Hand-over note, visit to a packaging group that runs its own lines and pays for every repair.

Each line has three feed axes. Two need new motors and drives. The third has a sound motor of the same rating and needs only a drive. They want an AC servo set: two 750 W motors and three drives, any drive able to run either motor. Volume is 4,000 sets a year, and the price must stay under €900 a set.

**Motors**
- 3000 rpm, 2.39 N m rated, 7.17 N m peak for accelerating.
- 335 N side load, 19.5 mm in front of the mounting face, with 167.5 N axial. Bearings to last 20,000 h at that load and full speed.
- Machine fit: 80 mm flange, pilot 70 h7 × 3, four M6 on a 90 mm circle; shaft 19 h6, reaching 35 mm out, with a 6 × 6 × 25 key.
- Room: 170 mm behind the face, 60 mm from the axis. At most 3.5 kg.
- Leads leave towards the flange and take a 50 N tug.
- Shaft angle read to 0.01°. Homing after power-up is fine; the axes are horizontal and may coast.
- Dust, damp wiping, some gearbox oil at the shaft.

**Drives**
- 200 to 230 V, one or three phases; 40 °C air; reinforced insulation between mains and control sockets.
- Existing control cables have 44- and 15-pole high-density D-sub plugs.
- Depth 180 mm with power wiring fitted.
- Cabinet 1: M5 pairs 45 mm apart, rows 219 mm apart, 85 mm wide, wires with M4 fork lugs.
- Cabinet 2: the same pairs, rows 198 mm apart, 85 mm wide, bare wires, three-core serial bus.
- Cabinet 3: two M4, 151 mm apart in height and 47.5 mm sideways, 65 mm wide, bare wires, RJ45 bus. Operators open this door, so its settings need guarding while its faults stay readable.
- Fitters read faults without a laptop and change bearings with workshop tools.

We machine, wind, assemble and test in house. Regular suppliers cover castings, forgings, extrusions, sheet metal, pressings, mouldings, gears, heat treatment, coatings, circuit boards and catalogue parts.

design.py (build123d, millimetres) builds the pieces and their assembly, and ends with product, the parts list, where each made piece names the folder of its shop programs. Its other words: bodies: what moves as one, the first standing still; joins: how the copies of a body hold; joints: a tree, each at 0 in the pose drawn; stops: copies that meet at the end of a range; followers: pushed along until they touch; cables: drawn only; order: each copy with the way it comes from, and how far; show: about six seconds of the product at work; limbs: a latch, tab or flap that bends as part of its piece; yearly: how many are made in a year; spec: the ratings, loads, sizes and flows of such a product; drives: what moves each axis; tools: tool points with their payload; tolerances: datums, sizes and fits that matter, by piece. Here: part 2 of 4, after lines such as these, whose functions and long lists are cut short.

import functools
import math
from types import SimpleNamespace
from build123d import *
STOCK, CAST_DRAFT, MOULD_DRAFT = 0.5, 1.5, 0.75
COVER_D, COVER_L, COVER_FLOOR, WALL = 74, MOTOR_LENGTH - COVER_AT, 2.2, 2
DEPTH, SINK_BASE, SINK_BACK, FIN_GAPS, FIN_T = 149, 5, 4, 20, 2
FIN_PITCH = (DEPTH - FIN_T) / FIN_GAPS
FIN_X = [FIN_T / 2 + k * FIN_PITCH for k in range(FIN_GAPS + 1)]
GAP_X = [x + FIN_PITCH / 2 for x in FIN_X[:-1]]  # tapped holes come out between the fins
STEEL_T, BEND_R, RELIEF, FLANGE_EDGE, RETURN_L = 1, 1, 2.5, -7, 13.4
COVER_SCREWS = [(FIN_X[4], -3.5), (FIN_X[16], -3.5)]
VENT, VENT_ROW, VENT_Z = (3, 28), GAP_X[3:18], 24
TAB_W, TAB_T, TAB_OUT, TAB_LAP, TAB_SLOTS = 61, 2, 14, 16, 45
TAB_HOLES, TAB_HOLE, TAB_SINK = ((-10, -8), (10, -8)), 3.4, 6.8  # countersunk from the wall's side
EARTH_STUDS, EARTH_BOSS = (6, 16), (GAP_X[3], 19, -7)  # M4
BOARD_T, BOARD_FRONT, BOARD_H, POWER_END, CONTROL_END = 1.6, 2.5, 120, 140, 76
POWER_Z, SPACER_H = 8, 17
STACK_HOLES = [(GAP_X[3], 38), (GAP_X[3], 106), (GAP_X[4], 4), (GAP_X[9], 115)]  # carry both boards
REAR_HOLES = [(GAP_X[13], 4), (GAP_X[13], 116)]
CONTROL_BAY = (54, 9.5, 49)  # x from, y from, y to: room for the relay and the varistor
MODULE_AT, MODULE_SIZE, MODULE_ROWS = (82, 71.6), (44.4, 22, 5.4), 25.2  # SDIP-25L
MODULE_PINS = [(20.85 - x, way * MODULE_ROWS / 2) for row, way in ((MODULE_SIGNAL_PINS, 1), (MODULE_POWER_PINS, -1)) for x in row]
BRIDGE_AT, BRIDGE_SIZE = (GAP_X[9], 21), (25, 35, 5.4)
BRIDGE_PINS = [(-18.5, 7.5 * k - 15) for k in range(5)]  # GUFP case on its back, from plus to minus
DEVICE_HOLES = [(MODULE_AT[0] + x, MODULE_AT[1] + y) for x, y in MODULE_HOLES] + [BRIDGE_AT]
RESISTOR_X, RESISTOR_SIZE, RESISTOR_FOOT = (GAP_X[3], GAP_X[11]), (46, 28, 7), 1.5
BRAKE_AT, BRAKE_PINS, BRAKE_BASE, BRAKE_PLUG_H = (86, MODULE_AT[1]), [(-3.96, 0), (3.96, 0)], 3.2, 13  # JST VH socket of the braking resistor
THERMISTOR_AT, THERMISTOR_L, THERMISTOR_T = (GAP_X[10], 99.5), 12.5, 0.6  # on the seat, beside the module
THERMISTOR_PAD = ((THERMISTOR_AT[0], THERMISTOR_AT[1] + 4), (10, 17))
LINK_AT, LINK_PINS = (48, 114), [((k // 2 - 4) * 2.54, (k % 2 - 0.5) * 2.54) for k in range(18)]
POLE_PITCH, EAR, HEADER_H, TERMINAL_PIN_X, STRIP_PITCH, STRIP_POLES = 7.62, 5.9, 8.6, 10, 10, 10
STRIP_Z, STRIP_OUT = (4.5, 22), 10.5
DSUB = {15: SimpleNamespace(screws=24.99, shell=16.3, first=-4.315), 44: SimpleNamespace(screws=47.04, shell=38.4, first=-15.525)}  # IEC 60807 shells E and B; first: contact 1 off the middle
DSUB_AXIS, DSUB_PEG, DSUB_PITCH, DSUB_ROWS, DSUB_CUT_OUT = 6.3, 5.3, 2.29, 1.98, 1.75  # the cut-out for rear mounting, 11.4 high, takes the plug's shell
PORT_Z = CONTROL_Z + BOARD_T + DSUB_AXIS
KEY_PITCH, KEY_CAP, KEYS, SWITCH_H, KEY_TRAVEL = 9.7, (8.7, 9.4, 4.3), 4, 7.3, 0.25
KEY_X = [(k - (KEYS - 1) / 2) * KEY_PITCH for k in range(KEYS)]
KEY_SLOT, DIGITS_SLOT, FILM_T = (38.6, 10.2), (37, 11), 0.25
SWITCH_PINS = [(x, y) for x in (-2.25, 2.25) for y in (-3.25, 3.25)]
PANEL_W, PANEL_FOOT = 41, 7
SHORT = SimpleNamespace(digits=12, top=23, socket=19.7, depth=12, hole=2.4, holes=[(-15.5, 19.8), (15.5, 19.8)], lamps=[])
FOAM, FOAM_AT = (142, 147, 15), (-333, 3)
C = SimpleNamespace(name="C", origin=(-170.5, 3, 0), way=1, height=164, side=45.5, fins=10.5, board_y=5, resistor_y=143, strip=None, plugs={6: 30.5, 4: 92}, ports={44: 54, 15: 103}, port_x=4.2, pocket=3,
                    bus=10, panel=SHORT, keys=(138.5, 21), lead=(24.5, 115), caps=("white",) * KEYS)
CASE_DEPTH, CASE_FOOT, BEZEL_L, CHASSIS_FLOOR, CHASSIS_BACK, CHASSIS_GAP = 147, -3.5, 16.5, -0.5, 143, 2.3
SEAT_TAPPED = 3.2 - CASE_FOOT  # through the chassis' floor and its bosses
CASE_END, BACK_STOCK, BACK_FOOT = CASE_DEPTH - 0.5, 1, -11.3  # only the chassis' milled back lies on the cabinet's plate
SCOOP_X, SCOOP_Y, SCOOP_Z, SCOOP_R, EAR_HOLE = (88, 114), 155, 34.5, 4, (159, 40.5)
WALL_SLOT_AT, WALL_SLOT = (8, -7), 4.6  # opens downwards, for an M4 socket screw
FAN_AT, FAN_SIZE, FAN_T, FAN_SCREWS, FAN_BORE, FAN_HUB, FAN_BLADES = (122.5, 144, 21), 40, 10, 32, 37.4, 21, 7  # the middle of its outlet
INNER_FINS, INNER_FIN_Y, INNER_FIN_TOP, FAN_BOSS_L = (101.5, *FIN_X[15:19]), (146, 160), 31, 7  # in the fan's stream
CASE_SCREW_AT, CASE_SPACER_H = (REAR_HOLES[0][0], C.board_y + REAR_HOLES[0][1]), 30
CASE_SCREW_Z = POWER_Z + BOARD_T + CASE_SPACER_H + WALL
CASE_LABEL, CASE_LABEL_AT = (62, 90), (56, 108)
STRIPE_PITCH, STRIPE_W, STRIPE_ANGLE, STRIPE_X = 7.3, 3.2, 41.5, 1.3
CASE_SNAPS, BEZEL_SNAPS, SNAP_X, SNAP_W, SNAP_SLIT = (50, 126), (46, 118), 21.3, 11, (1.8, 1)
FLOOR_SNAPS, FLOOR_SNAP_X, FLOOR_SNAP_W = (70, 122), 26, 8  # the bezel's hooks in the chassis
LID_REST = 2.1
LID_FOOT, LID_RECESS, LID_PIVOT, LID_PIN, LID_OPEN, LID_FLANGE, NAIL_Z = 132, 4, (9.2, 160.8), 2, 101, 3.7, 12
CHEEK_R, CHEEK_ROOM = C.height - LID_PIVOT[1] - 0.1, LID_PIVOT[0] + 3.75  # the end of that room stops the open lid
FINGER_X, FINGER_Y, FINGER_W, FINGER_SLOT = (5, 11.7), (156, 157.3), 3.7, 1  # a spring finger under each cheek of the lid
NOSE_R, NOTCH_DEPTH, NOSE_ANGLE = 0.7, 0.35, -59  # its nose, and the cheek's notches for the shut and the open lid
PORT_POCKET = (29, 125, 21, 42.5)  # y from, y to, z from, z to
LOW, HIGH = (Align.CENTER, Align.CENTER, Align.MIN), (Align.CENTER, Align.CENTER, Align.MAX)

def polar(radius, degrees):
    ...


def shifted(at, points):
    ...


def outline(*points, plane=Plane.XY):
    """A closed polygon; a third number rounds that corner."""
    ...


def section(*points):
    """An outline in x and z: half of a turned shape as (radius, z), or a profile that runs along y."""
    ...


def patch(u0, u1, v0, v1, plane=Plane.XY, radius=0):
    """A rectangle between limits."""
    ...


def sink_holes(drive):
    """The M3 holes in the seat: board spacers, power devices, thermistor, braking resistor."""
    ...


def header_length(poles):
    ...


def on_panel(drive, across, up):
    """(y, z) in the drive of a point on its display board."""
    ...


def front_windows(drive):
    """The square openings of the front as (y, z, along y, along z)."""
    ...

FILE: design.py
def front_holes(drive):
    """The round openings of the front as (y, z, diameter): lamps, jack screws."""
    holes = [(*on_panel(drive, *lamp), 3) for lamp in drive.panel.lamps]
    return holes + [(drive.board_y + y + way * DSUB[pins].screws / 2, PORT_Z, 3.2) for pins, y in drive.ports.items() for way in (-1, 1)]


def dee(pins, grow=0.0, plane=Plane.XY, at=(0, 0)):
    """The outline of a D-sub shell, its wide side up."""
    half, high = DSUB[pins].shell / 2 + grow, 3.95 + grow
    lean = 2 * high * math.tan(math.radians(10))
    return outline(*[(at[0] + u, at[1] + v, 2 + grow) for u, v in ((lean - half - 0.4, -high), (half + 0.4 - lean, -high), (half + 0.4, high), (-half - 0.4, high))], plane=plane)


def dsub_contacts(pins):
    """(along, across) of a high-density socket's contacts, in the order of their numbers: the middle row is staggered against both others."""
    count = round(pins / 3)
    rows = ((1, count, 0), (0, count, -0.5), (-1, pins - 2 * count, 0))
    return [(DSUB[pins].first + DSUB_PITCH * (k + shift), DSUB_ROWS * row) for row, length, shift in rows for k in range(length)]


def make_drive_cover(drive):
    side, t, high, out = drive.side, STEEL_T, drive.height, BEND_R + STEEL_T
    with BuildPart() as cover:
        extrude(outline((DEPTH, side), (0, side, out), (0, side - 4), (t, side - 4), (t, side - t, BEND_R), (DEPTH, side - t), plane=Plane.XZ.offset(-RELIEF)), amount=high - 2 * RELIEF, dir=(0, 1, 0))
        top = side - RELIEF - 1
        if drive.first_fin:  # the front wraps round to the first fin
            front = section((0, top), (0, FLANGE_EDGE, out), (RETURN_L, FLANGE_EDGE), (RETURN_L, FLANGE_EDGE + t), (t, FLANGE_EDGE + t, BEND_R), (t, top))
        else:
            front = patch(0, t, -SINK_BASE, top, Plane.XZ)
        extrude(front, amount=high, dir=(0, 1, 0))
        extrude(outline((0, FLANGE_EDGE), (0, side, out), (high, side, out), (high, FLANGE_EDGE), (high - t, FLANGE_EDGE), (high - t, side - t, BEND_R), (t, side - t, BEND_R), (t, FLANGE_EDGE),
                        plane=Plane.YZ.offset(RELIEF)), amount=DEPTH - RELIEF)
        with BuildSketch(Plane.XZ):
            with Locations(*COVER_SCREWS):
                Circle(1.7)
            with Locations(*[(x, VENT_Z) for x in VENT_ROW]):
                SlotOverall(*VENT[::-1], rotation=90)
            if drive.first_fin:
                add(patch(RELIEF, RETURN_L + RELIEF, FLANGE_EDGE + t, FLANGE_EDGE + RELIEF + 1))
                add(patch(RETURN_L, RETURN_L + RELIEF, FLANGE_EDGE, FLANGE_EDGE + t))
        extrude(amount=-high, mode=Mode.SUBTRACT)
        with BuildSketch(Plane.YZ):
            for y, z, *size in front_windows(drive):
                with Locations((y, z)):
                    Rectangle(*size)
            for y, z, d in front_holes(drive) + [(*on_panel(drive, *hole), 4.2) for hole in drive.panel.holes]:
                with Locations((y, z)):
                    Circle(d / 2)
            for pins, y in drive.ports.items():
                add(dee(pins, DSUB_CUT_OUT, at=(drive.board_y + y, PORT_Z)))
        extrude(amount=t, mode=Mode.SUBTRACT)
    return cover.part


def make_fascia(drive):
    """Self-adhesive film on the front; its x and y are the drive's y and z."""
    with BuildPart() as fascia:
        with BuildSketch():
            add(patch(1.5, drive.fascia, 0.5 - SINK_BASE, drive.side - 2, radius=1.5))
            for y, z, *size in front_windows(drive):
                with Locations((y, z)):
                    Rectangle(*size, mode=Mode.SUBTRACT)
            with Locations(*[on_panel(drive, *lamp) for lamp in drive.panel.lamps]):
                Circle(1.5, mode=Mode.SUBTRACT)
            for pins, y in drive.ports.items():
                with Locations((drive.board_y + y, PORT_Z)):
                    RectangleRounded(DSUB[pins].screws + 7, 12, 2, mode=Mode.SUBTRACT)
        extrude(amount=FILM_T)
    return fascia.part


def make_window(drive):
    with BuildPart() as window:
        with BuildSketch():
            RectangleRounded(drive.window[1] + 1, drive.window[0], 1)
        extrude(amount=FILM_T)
    return window.part


def make_mounting_tab():
    half = TAB_W / 2
    with BuildPart() as tab:
        with BuildSketch():
            add(outline((-half, -TAB_LAP, 2), (half, -TAB_LAP, 2), (half, TAB_OUT - 0.5, 1.2), (8, TAB_OUT - 0.5), (6, TAB_OUT), (-6, TAB_OUT), (-8, TAB_OUT - 0.5), (-half, TAB_OUT - 0.5, 1.2)))
            with Locations((-TAB_SLOTS / 2, TAB_OUT), (TAB_SLOTS / 2, TAB_OUT)):
                SlotOverall(19, 6.5, rotation=90, mode=Mode.SUBTRACT)
        extrude(amount=TAB_T)
        with Locations(*[(*place, TAB_T) for place in TAB_HOLES]):
            CounterSinkHole(TAB_HOLE / 2, TAB_SINK / 2, TAB_T, counter_sink_angle=90)
    return tab.part


def make_key_cap():
    """Its origin lies on the switch's head."""
    with BuildPart() as cap:
        with BuildSketch(Plane.XY.offset(1.5 - KEY_CAP[2])):
            RectangleRounded(*KEY_CAP[:2], 1.4)
        extrude(amount=KEY_CAP[2], taper=1)
        fillet(cap.edges().group_by(Axis.Z)[-1], 0.4)
        with Locations((0, 0, 1.5 - KEY_CAP[2])):
            Box(5.5, KEY_SLOT[1] + 1.2, 1, align=LOW)  # a brim keeps it behind the panel
        with BuildSketch():
            RectangleRounded(KEY_CAP[0] - 2.2, KEY_CAP[1] - 2.2, 0.4)
            Circle(2.2, mode=Mode.SUBTRACT)
            Rectangle(2.37, 2.37)
        extrude(amount=1.5 - KEY_CAP[2], mode=Mode.SUBTRACT)
    return cap.part


# ---------------------------------------------------------------- drive C: die-cast chassis, case, bezel and lid
CHASSIS_PADS = [(MODULE_AT[0], C.board_y + MODULE_AT[1], MODULE_SIZE[0] + 1, MODULE_SIZE[1]), (BRIDGE_AT[0], C.board_y + BRIDGE_AT[1], *BRIDGE_SIZE[:2]),
                (sum(RESISTOR_X) / 2, C.resistor_y, RESISTOR_X[1] - RESISTOR_X[0] + 8, RESISTOR_SIZE[1]),
                (*shifted((0, C.board_y), THERMISTOR_PAD[:1])[0], *THERMISTOR_PAD[1])]
FAN_FRAME = Pos(FAN_AT) * Rot(X=90 - CAST_DRAFT) * Rot(Z=-90)  # leans with the draft of its bosses, blows upwards, and has its leads in front
FAN_SEATS = [FAN_FRAME * Pos(FAN_SCREWS / 2, way * FAN_SCREWS / 2) for way in (-1, 1)]


def chassis_casting(stock=STOCK):
    y0, y1, floor, back = CHASSIS_GAP, C.height - CHASSIS_GAP, Plane.XY.offset(CHASSIS_FLOOR), CASE_DEPTH + BACK_STOCK
    posts, seats = sink_holes(C)[:6], sink_holes(C)[6:]
    with BuildPart() as chassis:
        extrude(patch(BEZEL_L + 0.2, CASE_DEPTH, y0, y1, floor), amount=CASE_FOOT - CHASSIS_FLOOR, taper=3)
        with BuildSketch(Plane.XY.offset(CASE_FOOT)):
            for x in FIN_X[3:-1]:
                start, end = EARTH_BOSS[1] + 8 if abs(x - EARTH_BOSS[0]) < FIN_PITCH else 14, C.height - 6
                with Locations((x, (start + end) / 2)):
                    SlotOverall(end - start, 2.6, rotation=90)
        extrude(amount=-C.fins - CASE_FOOT, taper=3.6)
        with Locations(*[(x, y, CASE_FOOT) for x, y in seats]):
            Cone(3.7, 4, 2, align=HIGH)
        with Locations(EARTH_BOSS):
            Cone(4.5, 4.8, CASE_FOOT - EARTH_BOSS[2], align=LOW)
        extrude(patch(CHASSIS_BACK, back, y0, y1, floor), amount=C.side - WALL - 0.3 - CHASSIS_FLOOR, taper=1)
        extrude(patch(CHASSIS_BACK, back, SCOOP_Y - WALL, C.height + 0.5, floor), amount=C.side - CHASSIS_FLOOR, taper=1)
        extrude(patch(CHASSIS_BACK, back, y0, C.height + 0.5, floor), amount=BACK_FOOT - CHASSIS_FLOOR, taper=2)
        with BuildSketch(floor):
            with Locations(*[(x, sum(INNER_FIN_Y) / 2) for x in INNER_FINS]):
                SlotOverall(INNER_FIN_Y[1] - INNER_FIN_Y[0], 3.2, rotation=90)
        extrude(amount=INNER_FIN_TOP - CHASSIS_FLOOR, taper=CAST_DRAFT)
        face = FAN_AT[1] - (FAN_AT[2] - CHASSIS_FLOOR) * math.tan(math.radians(CAST_DRAFT))
        for left, right in (INNER_FINS[:2], (INNER_FINS[-1], CHASSIS_BACK + 1)):
            extrude(patch(left, right, face, face + FAN_BOSS_L, floor), amount=9, taper=CAST_DRAFT)
        for x, y, *size in CHASSIS_PADS:
            with Locations((x, y, CHASSIS_FLOOR)):
                Box(*size, stock - CHASSIS_FLOOR, align=LOW)
        with Locations(*[(x, y, CHASSIS_FLOOR) for x, y in posts]):
            Cone(3.4, 3.4 - 0.04 * (POWER_Z + stock), POWER_Z + stock - CHASSIS_FLOOR, align=LOW)
        for y in FLOOR_SNAPS:
            extrude(patch(FLOOR_SNAP_X - 0.15, FLOOR_SNAP_X + 3.5, y - FLOOR_SNAP_W / 2 - 0.2, y + FLOOR_SNAP_W / 2 + 0.2, floor), amount=-1, taper=5, mode=Mode.SUBTRACT)
        for edge, way in ((y0, 1), (y1, -1)):
            for x in CASE_SNAPS:
                barb = [(edge - 1.05 * way, CHASSIS_FLOOR), (edge + 2 * way, CHASSIS_FLOOR), (edge + 1.7 * way, 2.4), (edge + 0.2 * way, 2.4), (edge - way, 0)]
                extrude(outline(*barb, plane=Plane.YZ.offset(x)), amount=3.5, both=True)
    return chassis.part


def make_chassis():
    posts, seats = sink_holes(C)[:6], sink_holes(C)[6:]
    with BuildPart() as chassis:
        add(chassis_casting(stock=0))
        with Locations(*[(x, y, POWER_Z) for x, y in posts]):
            Cylinder(1.5, 6, align=HIGH, mode=Mode.SUBTRACT)
            Cylinder(1.25, 8, align=HIGH, mode=Mode.SUBTRACT)
        with Locations(*seats):
            Cylinder(1.5, SEAT_TAPPED, align=HIGH, mode=Mode.SUBTRACT)
        with Locations(EARTH_BOSS):
            Cylinder(2, CHASSIS_FLOOR - EARTH_BOSS[2], align=LOW, mode=Mode.SUBTRACT)
        with Locations(*FAN_SEATS):
            Cylinder(1.5, FAN_BOSS_L, align=HIGH, mode=Mode.SUBTRACT)
        split(bisect_by=Plane.YZ.offset(CASE_DEPTH), keep=Keep.BOTTOM)
        with BuildSketch(Plane.YZ.offset(CHASSIS_BACK)):
            with Locations(EAR_HOLE):
                Circle(2.25)
            with Locations((0, WALL_SLOT_AT[1])):
                SlotCenterToCenter(2 * WALL_SLOT_AT[0], WALL_SLOT)
        extrude(amount=CASE_DEPTH - CHASSIS_BACK, mode=Mode.SUBTRACT)
    return chassis.part


def scoop(grow):
    """The hollow at the top rear corner that lets a driver reach the mounting screw."""
    (start, end), low = SCOOP_X, SCOOP_Y - grow
    with BuildPart() as hollow:
        extrude(outline((start - 2 * grow - 6, C.height + 6), (start + 4 - grow, low + 2, 14 + grow), (end, low, 40), (CASE_DEPTH + 30, low), (CASE_DEPTH + 30, C.height + 6), plane=Plane.XY.offset(C.side)),
                amount=SCOOP_Z - min(grow, WALL) - C.side, taper=1)
        fillet([edge for edge in hollow.edges().group_by(Axis.Z)[0] if edge.center().Y < C.height + 5 and edge.center().X < CASE_DEPTH + 25], SCOOP_R + grow)
    return hollow.part


def case_room():
    with BuildPart() as room:
        extrude(outline((WALL, CASE_FOOT), (C.height - WALL, CASE_FOOT), (C.height - WALL - 0.45, C.side - WALL, 0.5), (WALL + 0.45, C.side - WALL, 0.5), plane=Plane.YZ.offset(-10)), amount=CASE_DEPTH + 35)
        add(scoop(WALL + 0.2), mode=Mode.SUBTRACT)
        with Locations((*CASE_SCREW_AT, CASE_SCREW_Z - WALL)):
            Cone(4.8, 5, C.side - CASE_SCREW_Z, align=LOW, mode=Mode.SUBTRACT)
    return room.part


def make_case():
    (label_w, label_h), label_x, face = CASE_LABEL, CASE_LABEL_AT[0], Plane.XY.offset(C.side)
    with BuildPart() as case:
        extrude(patch(0, C.height, CASE_FOOT, C.side, Plane.YZ.offset(BEZEL_L)), amount=CASE_END - BEZEL_L)
        add(scoop(0), mode=Mode.SUBTRACT)
        add(case_room(), mode=Mode.SUBTRACT)
        extrude(patch(CHASSIS_BACK - 0.2, CASE_DEPTH, SCOOP_Y - WALL - 0.6, C.height, face), amount=CASE_FOOT - C.side, mode=Mode.SUBTRACT)  # the chassis' ear
        with BuildSketch(face):
            with Locations(*[(STRIPE_X + k * STRIPE_PITCH, C.height) for k in range(-9, 21)]):
                Rectangle(STRIPE_W, 500, rotation=STRIPE_ANGLE)
            add(outline((label_x - label_w / 2 - 1, SCOOP_Y), (SCOOP_X[0], SCOOP_Y), (SCOOP_X[0] - 5, C.height - 2.5), (label_x - label_w / 2 - 1, C.height - 2.5))
                + patch(label_x + label_w / 2 + 3, CASE_DEPTH - 2, 8, SCOOP_Y - 4), mode=Mode.INTERSECT)
            with Locations(CASE_LABEL_AT):
                RectangleRounded(label_w + 0.6, label_h + 0.6, 2.8)
        extrude(amount=-0.4, mode=Mode.SUBTRACT)
        for y in BEZEL_SNAPS:
            extrude(patch(SNAP_X - 0.25, SNAP_X + 2.3, y - SNAP_W / 2 - 0.5, y + SNAP_W / 2 + 0.5, face), amount=-WALL, mode=Mode.SUBTRACT)
        with Locations((*CASE_SCREW_AT, CASE_SCREW_Z)):  # a screw locks the case, so that only a tool opens it
            Cone(3.2, 3.4, C.side - CASE_SCREW_Z, align=LOW, mode=Mode.SUBTRACT)
            Cylinder(1.8, WALL, align=HIGH, mode=Mode.SUBTRACT)
        with BuildSketch(Plane.XZ):  # vents and snap windows in top and bottom
            with Locations(*[(x, 18) for x in GAP_X[3:19]]):
                SlotOverall(22, 3, rotation=90)
            with Locations(*[(x, CHASSIS_FLOOR - 0.05) for x in CASE_SNAPS]):
                Rectangle(7.6, 3.4, align=(Align.CENTER, Align.MIN))
        extrude(amount=-C.height, mode=Mode.SUBTRACT)
    return case.part


def lid_finger(z):
    """It thins toward its tip."""
    (root, tip), (low, high) = FINGER_X, FINGER_Y
    return outline((root, low), (tip, low + 0.2), (tip, high - 0.1), (root, high), plane=Plane.XY.offset(z))


def bezel_lug(z):
    """Takes the lid's pin, and leaves room for the finger's nose"""
    low = FINGER_Y[1] + FINGER_SLOT + 0.4
    with BuildPart() as lug:
        extrude(patch(low, C.height + 1, z - 2 * WALL, z + 2 * WALL, Plane.YZ.offset(LID_RECESS)), amount=SHORT.depth - LID_RECESS, taper=MOULD_DRAFT)
        extrude(outline((LID_PIVOT[0], low), (SHORT.depth, low), (SHORT.depth, LID_PIVOT[1] - 0.5), plane=Plane.XY.offset(z)), amount=2 * WALL, both=True, mode=Mode.SUBTRACT)
    return lug.part


def bezel_arm(profile, y, wide):
    """A hook or tongue, given by its profile in x and z; its sides have draft."""
    with BuildPart() as arm:
        extrude(outline(*profile, plane=Plane.XZ.offset(-y)), amount=wide, both=True)
        extrude(patch(y - wide / 2, y + wide / 2, CASE_FOOT - 1, C.side + 1, Plane.YZ.offset(WALL)), amount=2 * BEZEL_L, taper=0.6, mode=Mode.INTERSECT)
    return arm.part


def bezel_room():
    y0, y1, z0, z1 = PORT_POCKET
    with BuildPart() as room:
        extrude(patch(WALL, C.height - WALL, CASE_FOOT + WALL, C.side - WALL, Plane.YZ.offset(BEZEL_L)), amount=WALL - BEZEL_L, taper=MOULD_DRAFT)
        extrude(patch(LID_FOOT - 2.4, C.height, CASE_FOOT, C.side, Plane.YZ), amount=LID_RECESS + WALL, taper=MOULD_DRAFT, mode=Mode.SUBTRACT)
        extrude(patch(y0 - 1.5, y1 + 1.5, z0 - 1.5, C.side, Plane.YZ), amount=C.port_x, taper=MOULD_DRAFT, mode=Mode.SUBTRACT)
        for z, way in ((C.side, -1), (CASE_FOOT, 1)):
            add(bezel_lug(z), mode=Mode.SUBTRACT)
            extrude(lid_finger(z), amount=way * FINGER_W, mode=Mode.SUBTRACT)
        with Locations(Plane.YZ.offset(LID_RECESS + WALL)), Locations(*[on_panel(C, *hole) for hole in SHORT.holes]):
            Cone(2.4, 2.3, SHORT.depth - LID_RECESS - WALL, align=LOW, mode=Mode.SUBTRACT)
            Cone(0.85, 0.92, SHORT.depth - LID_RECESS - WALL, align=LOW)
    return room.part


def cheek_room(z):
    """What is taken from the bezel's side for the lid's cheek, and round the finger that holds it."""
    nose_x, nose_y = shifted(LID_PIVOT, [polar(CHEEK_R - NOTCH_DEPTH + NOSE_R, NOSE_ANGLE)])[0]
    with BuildSketch(Plane.XY.offset(z)) as sketch:
        add(patch(0, CHEEK_ROOM, FINGER_Y[1], C.height) + patch(FINGER_X[0], CHEEK_ROOM, FINGER_Y[0] - FINGER_SLOT, FINGER_Y[1]))
        add(lid_finger(0) + patch(nose_x - NOSE_R, nose_x + NOSE_R, sum(FINGER_Y) / 2, nose_y), mode=Mode.SUBTRACT)
        with Locations((nose_x, nose_y)):
            Circle(NOSE_R, mode=Mode.SUBTRACT)
    return sketch.sketch


def hook_hollow(y):
    """Cores out the root of a hook on the chassis' side"""
    return patch(WALL, BEZEL_L + 1, y - FLOOR_SNAP_W / 2 + 1.6, y + FLOOR_SNAP_W / 2 - 1.6, Plane.XY.offset(CASE_FOOT))


def make_bezel():
    y0, y1, z0, z1 = PORT_POCKET
    inner, floor = C.side - WALL, CHASSIS_FLOOR + 0.1

    def root(start):
        return [(BEZEL_L, inner - 0.1), (BEZEL_L, inner + 0.5), (start, inner + 0.5), (start, inner - 1.8)]

    with BuildPart() as bezel:
        extrude(patch(0, C.height, CASE_FOOT, C.side, Plane.YZ.offset(BEZEL_L)), amount=-BEZEL_L, taper=MOULD_DRAFT)
        chamfer(bezel.edges().group_by(Axis.X)[0], 0.7)
        add(bezel_room(), mode=Mode.SUBTRACT)
        extrude(patch(LID_FOOT - 0.4, C.height + 5, CASE_FOOT - 5, C.side + 5, Plane.YZ), amount=LID_RECESS, taper=1, mode=Mode.SUBTRACT)
        with Locations((-5.6, LID_FOOT + 0.8, NAIL_Z)):
            Sphere(7, mode=Mode.SUBTRACT)  # dimple under the lid's notch
        extrude(patch(y0, y1, z0, z1, Plane.YZ), amount=C.pocket, taper=MOULD_DRAFT, mode=Mode.SUBTRACT)
        extrude(patch(C.board_y + C.bus - 9.5, C.board_y + C.bus + 9.5, z0, z1, Plane.YZ), amount=0.8, mode=Mode.SUBTRACT)
        for y, way, start in ((0, 1, WALL), (C.height, -1, LID_RECESS + WALL)):  # tongues in the case's corners locate the bezel
            add(bezel_arm([*root(start), (BEZEL_L + 4, inner - 1.55), (BEZEL_L + 4, inner - 0.6), (BEZEL_L + 2.5, inner - 0.15)], y + way * (WALL + 1.75), 2.5))
            add(bezel_arm([*root(start), (BEZEL_L, inner - 1.62)], y + way * (WALL + 0.5), 2))
        for z, way in ((C.side, -1), (CASE_FOOT, 1)):
            extrude(patch(LID_FOOT - 1, LID_FOOT + 1.2, z + 2.8 * way, z + 4.8 * way, Plane.YZ.offset(LID_REST)), amount=LID_RECESS - LID_REST)  # keeps the shut lid off the keys
            extrude(cheek_room(z), amount=way * (WALL + 0.2), mode=Mode.SUBTRACT)
            with Locations((*LID_PIVOT, z)):
                Cylinder(LID_PIN / 2 + 0.1, 2 * (2 * WALL + 0.2), mode=Mode.SUBTRACT)
        for y in BEZEL_SNAPS:  # hooks that catch in the case, each between two slits
            hook = [*root(WALL), (SNAP_X + 2, inner - 1.5), (SNAP_X + 2, inner - 0.4), (SNAP_X + 0.4, inner + 0.6), (SNAP_X, inner + 0.6), (SNAP_X, inner - 0.1)]
            extrude(outline(*hook, plane=Plane.XZ.offset(-y)), amount=SNAP_W / 2, both=True)
            with Locations((BEZEL_L, y, C.side)), GridLocations(0, SNAP_W + SNAP_SLIT[1], 1, 2):
                Box(2 * SNAP_SLIT[0], SNAP_SLIT[1], WALL + 0.1, align=HIGH, mode=Mode.SUBTRACT)
        for y in FLOOR_SNAPS:  # hooks that catch in the chassis
            hook = [(WALL, CASE_FOOT + 1), (BEZEL_L, CASE_FOOT + 1), (BEZEL_L, floor), (FLOOR_SNAP_X, floor), (FLOOR_SNAP_X, floor - 0.8), (FLOOR_SNAP_X + 0.5, floor - 0.8), (FLOOR_SNAP_X + 2.5, floor + 0.3),
                    (FLOOR_SNAP_X + 2.5, floor + 1.4), (WALL, floor + 1.8)]
            add(bezel_arm(hook, y, FLOOR_SNAP_W))
            extrude(hook_hollow(y), amount=floor - CASE_FOOT, taper=1, mode=Mode.SUBTRACT)
        for number, (y, z, *size) in enumerate(front_windows(C)):
            with Locations(Plane.YZ), Locations((y, z)):
                Box(*size, LID_RECESS + WALL if number < 2 else WALL, align=LOW, mode=Mode.SUBTRACT)
        with BuildSketch(Plane.YZ):
            for y, z, d in front_holes(C):
                with Locations((y, z)):
                    Circle(d / 2)
            for pins, y in C.ports.items():
                add(dee(pins, DSUB_CUT_OUT, at=(C.board_y + y, PORT_Z)))
        extrude(amount=C.port_x, mode=Mode.SUBTRACT)
    return bezel.part


def make_lid():
    """Its origin is the middle of its hinge line; x, y and z lie as in the drive."""
    front, foot, top, half = -LID_PIVOT[0], LID_FOOT - LID_PIVOT[1], C.height - LID_PIVOT[1], (C.side - CASE_FOOT) / 2
    channel = section((front - 0.3, -half), (front + LID_FLANGE, -half), (front + LID_FLANGE, WALL - half), (front + 2.3, WALL - half),
                      (front + 2.3, half - WALL), (front + LID_FLANGE, half - WALL), (front + LID_FLANGE, half), (front - 0.3, half))
    with BuildPart() as lid:
        extrude(channel, amount=-foot, taper=0.55)
        extrude(channel, amount=-top, taper=0.55)
        for way in (-1, 1):
            with BuildSketch(Plane.XY.offset(way * half)):
                Circle(CHEEK_R)
                add(patch(front + 1, 0, -CHEEK_R, CHEEK_R))
                with PolarLocations(CHEEK_R - NOTCH_DEPTH + NOSE_R, 2, NOSE_ANGLE, LID_OPEN, endpoint=True):
                    RegularPolygon(NOSE_R, 6, major_radius=False, mode=Mode.SUBTRACT)  # notches with flanks of 30 degrees
            extrude(amount=-way * WALL)
        Cylinder(LID_PIN / 2 - 0.01, 2 * half, mode=Mode.SUBTRACT)
        with Locations(Plane.YZ.offset(front)), Locations((foot - 5.5, NAIL_Z - CASE_FOOT - half)):
            Cylinder(8, 6, mode=Mode.SUBTRACT)  # for a finger nail
    return lid.part


def terminal_pins(drive):
    """y on the power board of L1, L2, L3, earth, P, B, U, V, W and earth."""
    rows = [(STRIP_POLES, drive.strip, STRIP_PITCH)] if drive.strip else [(poles, y, POLE_PITCH) for poles, y in drive.plugs.items()]
    return [y + (k - (poles - 1) / 2) * pitch for poles, y, pitch in rows for k in range(poles)]


def port_pegs(drive):
    return [(drive.port_x + DSUB_PEG, y + way * DSUB[pins].screws / 2) for pins, y in drive.ports.items() for way in (-1, 1)]


def make_board(shape, *holes):
    with BuildPart() as board:
        with BuildSketch():
            add(shape)
            for diameter, places in holes:
                with Locations(*places):
                    Circle(diameter / 2, mode=Mode.SUBTRACT)
        extrude(amount=BOARD_T)
    return board.part


def make_power_board(drive):
    return make_board(patch(BOARD_FRONT, POWER_END, 0, BOARD_H, radius=1), (3.2, STACK_HOLES + REAR_HOLES), (7, DEVICE_HOLES), (1.2, shifted(MODULE_AT, MODULE_PINS[:16])),
                      (1.5, shifted(MODULE_AT, MODULE_PINS[16:])), (1.6, shifted(BRIDGE_AT, BRIDGE_PINS)), (1.7, shifted(BRAKE_AT, BRAKE_PINS)),
                      (1.4, [(TERMINAL_PIN_X, y) for y in terminal_pins(drive)]))


def control_corners(drive):
    front, (bay, low, high) = max(BOARD_FRONT, drive.port_x + 0.5), CONTROL_BAY
    return [(front, 0), (CONTROL_END, 0), (CONTROL_END, low), (bay, low), (bay, high), (CONTROL_END, high), (CONTROL_END, BOARD_H), (front, BOARD_H)]


def make_control_board(drive):
    return make_board(outline(*[(x, y, 1) for x, y in control_corners(drive)]), (3.2, STACK_HOLES + port_pegs(drive)))


def make_display_board(panel):
    return make_board(patch(-PANEL_W / 2, PANEL_W / 2, -PANEL_FOOT, panel.top, radius=1), (panel.hole, panel.holes), (1.1, [pin for x in KEY_X for pin in shifted((x, 0), SWITCH_PINS)]))


def make_insulating_sheet():
    with BuildPart() as sheet:
        with BuildSketch():
            add(patch(BEZEL_L + 1, POWER_END, -2.2, BOARD_H + 2.2, radius=2))
            with Locations(*STACK_HOLES, *REAR_HOLES):
                Circle(4, mode=Mode.SUBTRACT)
            for at, size in ((MODULE_AT, MODULE_SIZE), (BRIDGE_AT, BRIDGE_SIZE), THERMISTOR_PAD):
                with Locations(at):
                    RectangleRounded(size[0] + 2, size[1] + 1, 0.5, mode=Mode.SUBTRACT)
            for x in CASE_SNAPS:
                with Locations((x, -2.2)):
                    Rectangle(9, 4, mode=Mode.SUBTRACT)
            for y in FLOOR_SNAPS:
                add(patch(0, FLOOR_SNAP_X + 3.5, y - C.board_y - FLOOR_SNAP_W / 2 - 0.5, y - C.board_y + FLOOR_SNAP_W / 2 + 2), mode=Mode.SUBTRACT)
        extrude(amount=-CHASSIS_FLOOR)
    return sheet.part


# ---------------------------------------------------------------- bought parts of the drives
def make_power_device(size, holes, pins, width, notch=0):
    """A moulded power package that lies on the heat sink, its leads bent up through the board"""
    with BuildPart() as device:
        Box(*size, align=LOW)
        with Locations(*holes):
            Cylinder(1.65, size[2], align=LOW, mode=Mode.SUBTRACT)
        if notch:
            with BuildSketch():
                for x, y in holes:
                    SlotCenterPoint((math.copysign(size[0] / 2, x), y), (x, y), notch)
            extrude(amount=size[2], mode=Mode.SUBTRACT)
        with BuildSketch(Plane.XY.offset(3)):
            for x, y in pins:
                add(patch(x - width / 2, x + width / 2, y * 0.8, y) if abs(y) > size[1] / 2 else patch(x, x / 2, y - width / 2, y + width / 2))
        extrude(amount=0.5)
        with Locations(*[(x, y, 3) for x, y in pins]):
            Box(width, width, POWER_Z + BOARD_T + 1.2 - 3, align=LOW)
    return device.part


def make_braking_resistor():
    pitch = RESISTOR_X[1] - RESISTOR_X[0]
    with BuildPart() as resistor:
        Box(*RESISTOR_SIZE, align=LOW)
        chamfer(resistor.edges().group_by(Axis.Z)[-1].filter_by(Axis.X), 1.5)
        Box(pitch + 8, 10, RESISTOR_FOOT, align=LOW)
        with GridLocations(pitch, 0, 2, 1):
            Cylinder(1.7, RESISTOR_FOOT, align=LOW, mode=Mode.SUBTRACT)
    return resistor.part


def make_brake_socket():
    with BuildPart() as socket:
        Box(11.8, 8.5, BRAKE_BASE, align=LOW)
        with Locations((0, 3.65)):
            Box(8, 1.2, 9.4, align=LOW)  # keys the plug
        with Locations(*BRAKE_PINS):
            Box(1.14, 1.14, 10.9, align=LOW)
    return socket.part


def make_brake_plug():
    with BuildPart() as plug:
        with Locations((0, -0.5)):
            Box(11.8, 7, BRAKE_PLUG_H, align=LOW)
        with Locations(*BRAKE_PINS):
            Box(1.14, 1.14, 8, align=LOW, mode=Mode.SUBTRACT)
    return plug.part


def make_thermistor():
    """The bead is potted in the barrel of a ring lug"""
    with BuildPart() as lug:
        with BuildSketch():
            Circle(3.6)
            Rectangle(3, THERMISTOR_L, align=(Align.CENTER, Align.MIN))
            Circle(1.7, mode=Mode.SUBTRACT)
        extrude(amount=THERMISTOR_T)
        with BuildSketch(Plane.XZ.offset(-THERMISTOR_L)):
            with Locations((0, 2)):
                Circle(1.9)
        extrude(amount=7.5)
    return lug.part


def make_fan_frame():
    """Its outlet, with the struts, lies on z = 0, and its leads leave at -y"""
    with BuildPart() as frame:
        with BuildSketch():
            RectangleRounded(FAN_SIZE, FAN_SIZE, 3.4)
            Circle(FAN_BORE / 2, mode=Mode.SUBTRACT)
            with GridLocations(FAN_SCREWS, FAN_SCREWS, 2, 2):
                Circle(1.75, mode=Mode.SUBTRACT)
        extrude(amount=FAN_T)
        with BuildSketch():
            Circle(FAN_HUB / 2)
            with PolarLocations((FAN_HUB + FAN_BORE) / 4, 3, -90):
                Rectangle((FAN_BORE - FAN_HUB) / 2 + 2, 3.8)
        extrude(amount=2)
        extrude(patch(-1.25, 1.25, -FAN_SIZE / 2, 1 - FAN_HUB / 2), amount=1.3, mode=Mode.SUBTRACT)  # the leads' channel
    return frame.part


def make_fan_rotor():
    low, high, tip = 2.4, FAN_T - 0.5, FAN_BORE / 2 - 0.6
    with BuildPart() as blade:
        for radius, lean in ((FAN_HUB / 2 - 1, 48), (tip + 2, 28)):
            with BuildSketch(Plane((radius, 0, (low + high) / 2), x_dir=(0, *polar(1, lean)), z_dir=(1, 0, 0))):
                Rectangle(5.9 / math.sin(math.radians(lean)), 0.8)
        loft()
        Cylinder(tip, FAN_T, align=LOW, mode=Mode.INTERSECT)
    with BuildPart() as rotor:
        revolve(section((0, low), (FAN_HUB / 2, low), (FAN_HUB / 2, high, 0.8), (0, high)), Axis.Z)
        with PolarLocations(0, FAN_BLADES):
            add(blade.part)
    return rotor.part


def make_terminal_header(poles):
    """Hangs under the board's edge; its mouth lies at x = 0."""
    span, middle = (poles - 1) * POLE_PITCH, Plane((0, 0, -HEADER_H / 2), x_dir=(0, 1, 0), z_dir=(1, 0, 0))
    with BuildPart() as header:
        Box(12, header_length(poles), HEADER_H, align=(Align.MIN, Align.CENTER, Align.MAX))
        with BuildSketch(middle):
            Rectangle(span + 6.2, 6.2)
            with GridLocations(span + 2 * EAR, 0, 2, 1):
                Circle(1)
        extrude(amount=8, mode=Mode.SUBTRACT)
        with Locations((TERMINAL_PIN_X, 0)), GridLocations(0, POLE_PITCH, 1, poles):
            Box(0.9, 0.9, BOARD_T + 1.2, align=LOW)
    return header.part


def make_terminal_plug(poles):
    """Wires enter along x; the clamp screws face -z. Its origin lies in the header's mouth."""
    span, nose, front, back = (poles - 1) * POLE_PITCH, -0.3, -10, -11
    with BuildPart() as plug:
        extrude(section((nose, HEADER_H / 2), (front, HEADER_H / 2), (front, -5.5), (front + 1.5, back), (nose, back)), amount=span / 2 + 3.6, both=True)
        with Locations((nose, 0, 0.5)):
            Box(8.2, header_length(poles), HEADER_H - 1, align=(Align.MAX, Align.CENTER, Align.CENTER))
            with Locations((0, 0, -0.5)):
                Box(7.5, span + 6, 6, align=(Align.MIN, Align.CENTER, Align.CENTER))
        with BuildSketch(Plane.YZ.offset(front)):
            with Locations((0, -1.2)), GridLocations(POLE_PITCH, 0, poles, 1):
                Rectangle(3.6, 5.4)
        extrude(amount=5, mode=Mode.SUBTRACT)
        with Locations((-4.5, 0, back)), GridLocations(0, POLE_PITCH, 1, poles):
            Cylinder(2.1, 1.5, align=LOW, mode=Mode.SUBTRACT)
            Box(0.7, 4, 2.3, align=LOW, mode=Mode.SUBTRACT)
        with Locations(Plane.YZ.offset(-4)), GridLocations(span + 2 * EAR, 0, 2, 1):
            Cylinder(2.15, 6, align=HIGH, mode=Mode.SUBTRACT)
            Cylinder(1.1, 4, align=LOW, mode=Mode.SUBTRACT)
    return plug.part

def make_strip_base():
    """Barrier strip; its origin lies on the board, in the drive's front face."""
    low, high = (z - POWER_Z - BOARD_T for z in STRIP_Z)
    with BuildPart() as base:
        extrude(section((1 - STRIP_OUT, low), (2, low), (2, 0), (12, 0), (12, high - 4), (2, high), (1 - STRIP_OUT, high)), amount=STRIP_POLES * STRIP_PITCH / 2 + 0.6, both=True)
        with Locations((-3, 0, low)), GridLocations(0, STRIP_PITCH, 1, STRIP_POLES):
            Box(STRIP_OUT, STRIP_PITCH - 1.2, high - low - 1.5, align=(Align.MAX, Align.CENTER, Align.MIN), mode=Mode.SUBTRACT)
        with Locations((TERMINAL_PIN_X, 0)), GridLocations(0, STRIP_PITCH, 1, STRIP_POLES):
            Box(0.9, 0.9, BOARD_T + 1.2, align=HIGH)
        with Locations(Plane.YZ.offset(-3)), Locations((0, (low + high) / 2 - 0.75)), GridLocations(STRIP_PITCH, 0, STRIP_POLES, 1):
            Cylinder(2, 4, align=LOW, mode=Mode.SUBTRACT)
        with Locations((4 - STRIP_OUT, 0, low)), GridLocations(0, STRIP_POLES * STRIP_PITCH + 1.2, 1, 2):
            Box(1.3, 0.9, high - low, align=LOW, mode=Mode.SUBTRACT)  # for the guard's barbs
    return base.part


def make_strip_screw():
    with BuildPart() as screw:
        Box(13, 7.6, 1.2, align=LOW)
        with Locations((0, 0, 2.2)):
            Cylinder(2, 6.2, align=HIGH)
        with Locations((0, 0, 2.2)):
            Box(8, 7.6, 1, align=LOW)
            Cone(3.6, 3, 3.6, align=LOW)
        with Locations((0, 0, 5.8)), PolarLocations(0, 2, 0, 180):
            Box(4.5, 0.9, 1.6, align=HIGH, mode=Mode.SUBTRACT)
    return screw.part


def make_strip_guard():
    with BuildPart() as guard:
        end = STRIP_POLES * STRIP_PITCH / 2 + 0.6
        leg = [(end, 0), (end, -2.4), (end - 0.4, -2.4), (end, -3.6), (end + 1, -3.6), (end + 1, 1)]
        extrude(outline(*leg, *[(-y, z) for y, z in leg[::-1]], plane=Plane.YZ), amount=(STRIP_Z[1] - STRIP_Z[0]) / 2, both=True)
    return guard.part


def make_dsub_shell(pins):
    """The face of its flange lies on z = 0, and the plug comes from +z."""
    with BuildPart() as shell:
        with BuildSketch():
            RectangleRounded(DSUB[pins].screws + 5.9, 12.5, 1)
        extrude(amount=-0.8)
        extrude(dee(pins), amount=6)
        extrude(dee(pins, -0.6), amount=6, both=True, mode=Mode.SUBTRACT)
        with GridLocations(DSUB[pins].screws, 0, 2, 1):
            Cylinder(2.4, 5, align=HIGH)
            Cylinder(1.42, 5, align=HIGH, mode=Mode.SUBTRACT)  # 4-40 UNC
    return shell.part


def make_dsub_insert(pins):
    screws = DSUB[pins].screws
    with BuildPart() as insert:
        extrude(patch(-screws / 2 - 2.9, screws / 2 + 2.9, -DSUB_AXIS, 6, Plane.XY.offset(-0.8)), amount=-8.2)
        with GridLocations(screws, 0, 2, 1):
            Cylinder(2.4, 5, align=HIGH, mode=Mode.SUBTRACT)
            with Locations(Pos(0, -DSUB_AXIS, -DSUB_PEG) * Rot(X=-90)):
                Cylinder(1.5, BOARD_T + 1, align=HIGH)  # board locks
        extrude(dee(pins, -0.6, Plane.XY.offset(-0.8)), amount=6.8)
        with BuildSketch(Plane.XY.offset(6)):
            with Locations(*[(-along, across) for along, across in dsub_contacts(pins)]):
                Rectangle(1, 1)
        extrude(amount=-2, mode=Mode.SUBTRACT)
    return insert.part


def make_bus_socket(size, mouth, deep):
    """A socket that stands on the board's edge; its mouth lies at x = 0."""
    with BuildPart() as socket:
        Box(*size, align=(Align.MIN, Align.CENTER, Align.MIN))
        with Locations((0, 0, size[2] / 2)):
            Box(deep, *mouth, align=(Align.MIN, Align.CENTER, Align.CENTER), mode=Mode.SUBTRACT)
    return socket.part


def make_bus_plug():
    with BuildPart() as plug:
        extrude(section((-0.3, 3.6), (-9, 3.6), (-9, -1.5), (-8, -7), (-0.3, -7)), amount=5.6, both=True)
        with Locations((-0.3, 0)):
            Box(6.8, 10.4, 5, align=(Align.MIN, Align.CENTER, Align.CENTER))
        with BuildSketch(Plane.YZ.offset(-9)):
            with Locations((0, 1)), GridLocations(3.5, 0, 3, 1):
                Rectangle(2.5, 3.4)
        extrude(amount=4, mode=Mode.SUBTRACT)
        with Locations((-4.5, 0, -7)), GridLocations(0, 3.5, 1, 3):
            Cylinder(1.4, 1.2, align=LOW, mode=Mode.SUBTRACT)
    return plug.part


def make_link_socket():
    with BuildPart() as socket:
        Box(23.4, 5, 8.5, align=LOW)
        with Locations(*[(x, y, 2) for x, y in LINK_PINS]):
            Box(0.7, 0.7, 6.5, align=LOW, mode=Mode.SUBTRACT)
    return socket.part


def make_link_header():
    with BuildPart() as header:
        Box(22.9, 5, 2.5, align=HIGH)
        with Locations(*LINK_PINS):
            Box(0.64, 0.64, SPACER_H - 3, align=HIGH)
    return header.part


def make_lead_socket(pins):
    span = 2 * pins[-1][0]
    with BuildPart() as socket:
        Box(span + 3.9, 4.5, 6, align=LOW)
        with Locations((0, 0, 1.5)):
            Box(span + 2.6, 3.2, 4.5, align=LOW, mode=Mode.SUBTRACT)
            with Locations((0, 2)):
                Box(0.8 * span, 1, 4.5, align=LOW, mode=Mode.SUBTRACT)  # keys the plug
    return socket.part


def make_lead_plug(pins):
    span = 2 * pins[-1][0]
    with BuildPart() as plug:
        Box(span + 2.6, 3.2, 6.5, align=LOW)
        with Locations((0, 1.9)):
            Box(0.8 * span - 0.2, 0.6, 6.5, align=LOW)
    return plug.part


def make_digits():
    with BuildPart() as digits:
        Box(38, 10.5, 6, align=LOW)
        with BuildSketch(Plane.XY.offset(6)):
            with GridLocations(7.4, 0, 5, 1):
                with GridLocations(0, 3.4, 1, 3):
                    Rectangle(3, 0.7)
                with GridLocations(4, 3.4, 2, 2):
                    Rectangle(0.7, 2.6)
        extrude(amount=-0.3, mode=Mode.SUBTRACT)
    return digits.part


def make_switch_body():
    with BuildPart() as body:
        Box(6, 6, 3.5, align=LOW)
        with Locations((0, 0, 2.2)):
            Cylinder(1.8, 1.3, align=LOW, mode=Mode.SUBTRACT)
        with Locations(*[(x, y, 1.3) for x, y in SWITCH_PINS]):
            Box(0.7, 0.6, 4.2, align=HIGH)
    return body.part


def make_switch_button():
    with BuildPart() as button:
        with Locations((0, 0, 2.2 + KEY_TRAVEL)):
            Cylinder(1.75, 2.1 - KEY_TRAVEL, align=LOW)
        with Locations((0, 0, SWITCH_H)):
            Box(2.4, 2.4, 3, align=HIGH)
    return button.part


def make_foam_pad():
    with BuildPart() as pad:
        Box(*FOAM, align=Align.MIN)
    return pad.part


# ---------------------------------------------------------------- fasteners
def make_socket_screw(d, length):
    head, key = {3: (5.5, 2.5), 4: (7, 3)}[d]
    with BuildPart() as screw:
        revolve(section((0, -length), (0.39 * d, -length), (d / 2, 0.12 * d - length), (d / 2, 0), (head / 2, 0), (head / 2, 0.9 * d), (0.45 * head, d), (0, d)), Axis.Z)
        with BuildSketch(Plane.XY.offset(d)):
            RegularPolygon(key / 2, 6, major_radius=False)
        extrude(amount=-0.55 * d, mode=Mode.SUBTRACT)
    return screw.part


def make_pan_screw(d, length, point=0.12):
    head, high = {2: (4, 1.6), 2.2: (4.2, 1.8), 3: (5.6, 2.4), 4: (8, 3.1)}[d]
    with BuildPart() as screw:
        revolve(section((0, -length), (max(0.5 - point, 0.1) * d, -length), (d / 2, point * d - length), (d / 2, 0), (head / 2, 0), (head / 2, high, high / 2), (0, high)), Axis.Z)
        with Locations((0, 0, high)), PolarLocations(0, 2, 0, 180):
            Box(0.55 * head, 0.2 * d, 0.6 * high, align=HIGH, mode=Mode.SUBTRACT)
    return screw.part


def make_countersunk_screw(d, length):
    with BuildPart() as screw:
        revolve(section((0, -length), (0.4 * d, -length), (d / 2, 0.1 * d - length), (d / 2, -0.62 * d), (1.12 * d, 0), (0, 0)), Axis.Z)
        with BuildSketch():
            RegularPolygon(d / 3, 6, major_radius=False)
        extrude(amount=-0.4 * d, mode=Mode.SUBTRACT)
    return screw.part


def make_dowel_pin(d, length):
    with BuildPart() as pin:
        Cylinder(d / 2, length, align=LOW)
        chamfer(pin.edges().filter_by(GeomType.CIRCLE), 0.1 * d)
    return pin.part


def make_washer(bore, outside, thickness):
    with BuildPart() as washer:
        revolve(patch(bore / 2, outside / 2, 0, thickness, Plane.XZ), Axis.Z)
    return washer.part


def make_hexagon_spacer(d, flats, length, stud, depth):
    with BuildPart() as spacer:
        with BuildSketch():
            RegularPolygon(flats / 2, 6, major_radius=False)
        extrude(amount=length)
        Cylinder(d / 2, stud, align=HIGH)
        with Locations((0, 0, length)):
            Cylinder(d / 2, depth, align=HIGH, mode=Mode.SUBTRACT)
    return spacer.part


# ---------------------------------------------------------------- where the copies stand, and how they go together
PLACES, ORDER, JOINS, BODIES, CABLES = {}, [], [], {"frame": []}, []
UP, DOWN, FRONT, REAR = (0, 0, 1), (0, 0, -1), (-1, 0, 0), (1, 0, 0)
OVER, FACING_FRONT = Rot(Y=180), Rot(Y=-90)


def copies(name, piece):
    return [place * piece for place in PLACES[name]]


def join(how, pieces, *others):
    JOINS.extend([piece, other, how] for piece in pieces for other in others)


def cable(d, finish, points):
    """A cable through points in the product's frame; at each it heads from the point before to the next."""
    heads = [(Vector(points[min(k + 1, len(points) - 1)]) - Vector(points[max(k - 1, 0)])).normalized() for k in range(len(points))]
    CABLES.append({"d": d, "finish": finish, "through": [["frame", list(point), [round(v, 3) for v in head]] for point, head in zip(points, heads)]})


class Unit:
    """A motor or a drive. Places and ways are given in its own frame."""

    def __init__(self, name, frame):
        self.name, self.frame, self.steps = name, frame, ORDER

    def point(self, *at):
        return [round(v, 2) for v in (self.frame * Pos(*at)).position]

    def heading(self, way):
        return [round(v, 3) for v in (self.frame * Pos(way)).position - self.frame.position]

    def start(self, group):
        self.steps = []
        ORDER.append({"group": f"{group} {self.name}", "steps": self.steps})

    def stand(self, name, *spots, body=None):
        known = PLACES.setdefault(name, [])
        known += [self.frame * spot for spot in spots]
        names = [f"{name}-{k + 1}" for k in range(len(known) - len(spots), len(known))]
        if body:
            BODIES.setdefault(body, []).extend(names)
        return names

    def step(self, names, way=UP, travel=20, **words):
        self.steps.append({"put": list(names), **(words or ({"from": self.heading(way), "travel": travel} if self.steps else {}))})
        return names

    def put(self, name, *spots, way=UP, travel=20, body=None, **words):
        return self.step(self.stand(name, *spots, body=body), way, travel, **words)

    def fit(self, group, way=UP, travel=20):
        self.step([f"@{group} {self.name}"], way, travel)

    def wire(self, d, finish, *points):
        cable(d, finish, [self.point(*point) for point in points])

    def finish(self, group):
        ORDER.append({"put": [f"@{group} {self.name}"], "from": list(UP), "travel": 250})


def ring_of(count, radius, z, start=0):
    return [Pos(*polar(radius, start + 360 * k / count), z) for k in range(count)]
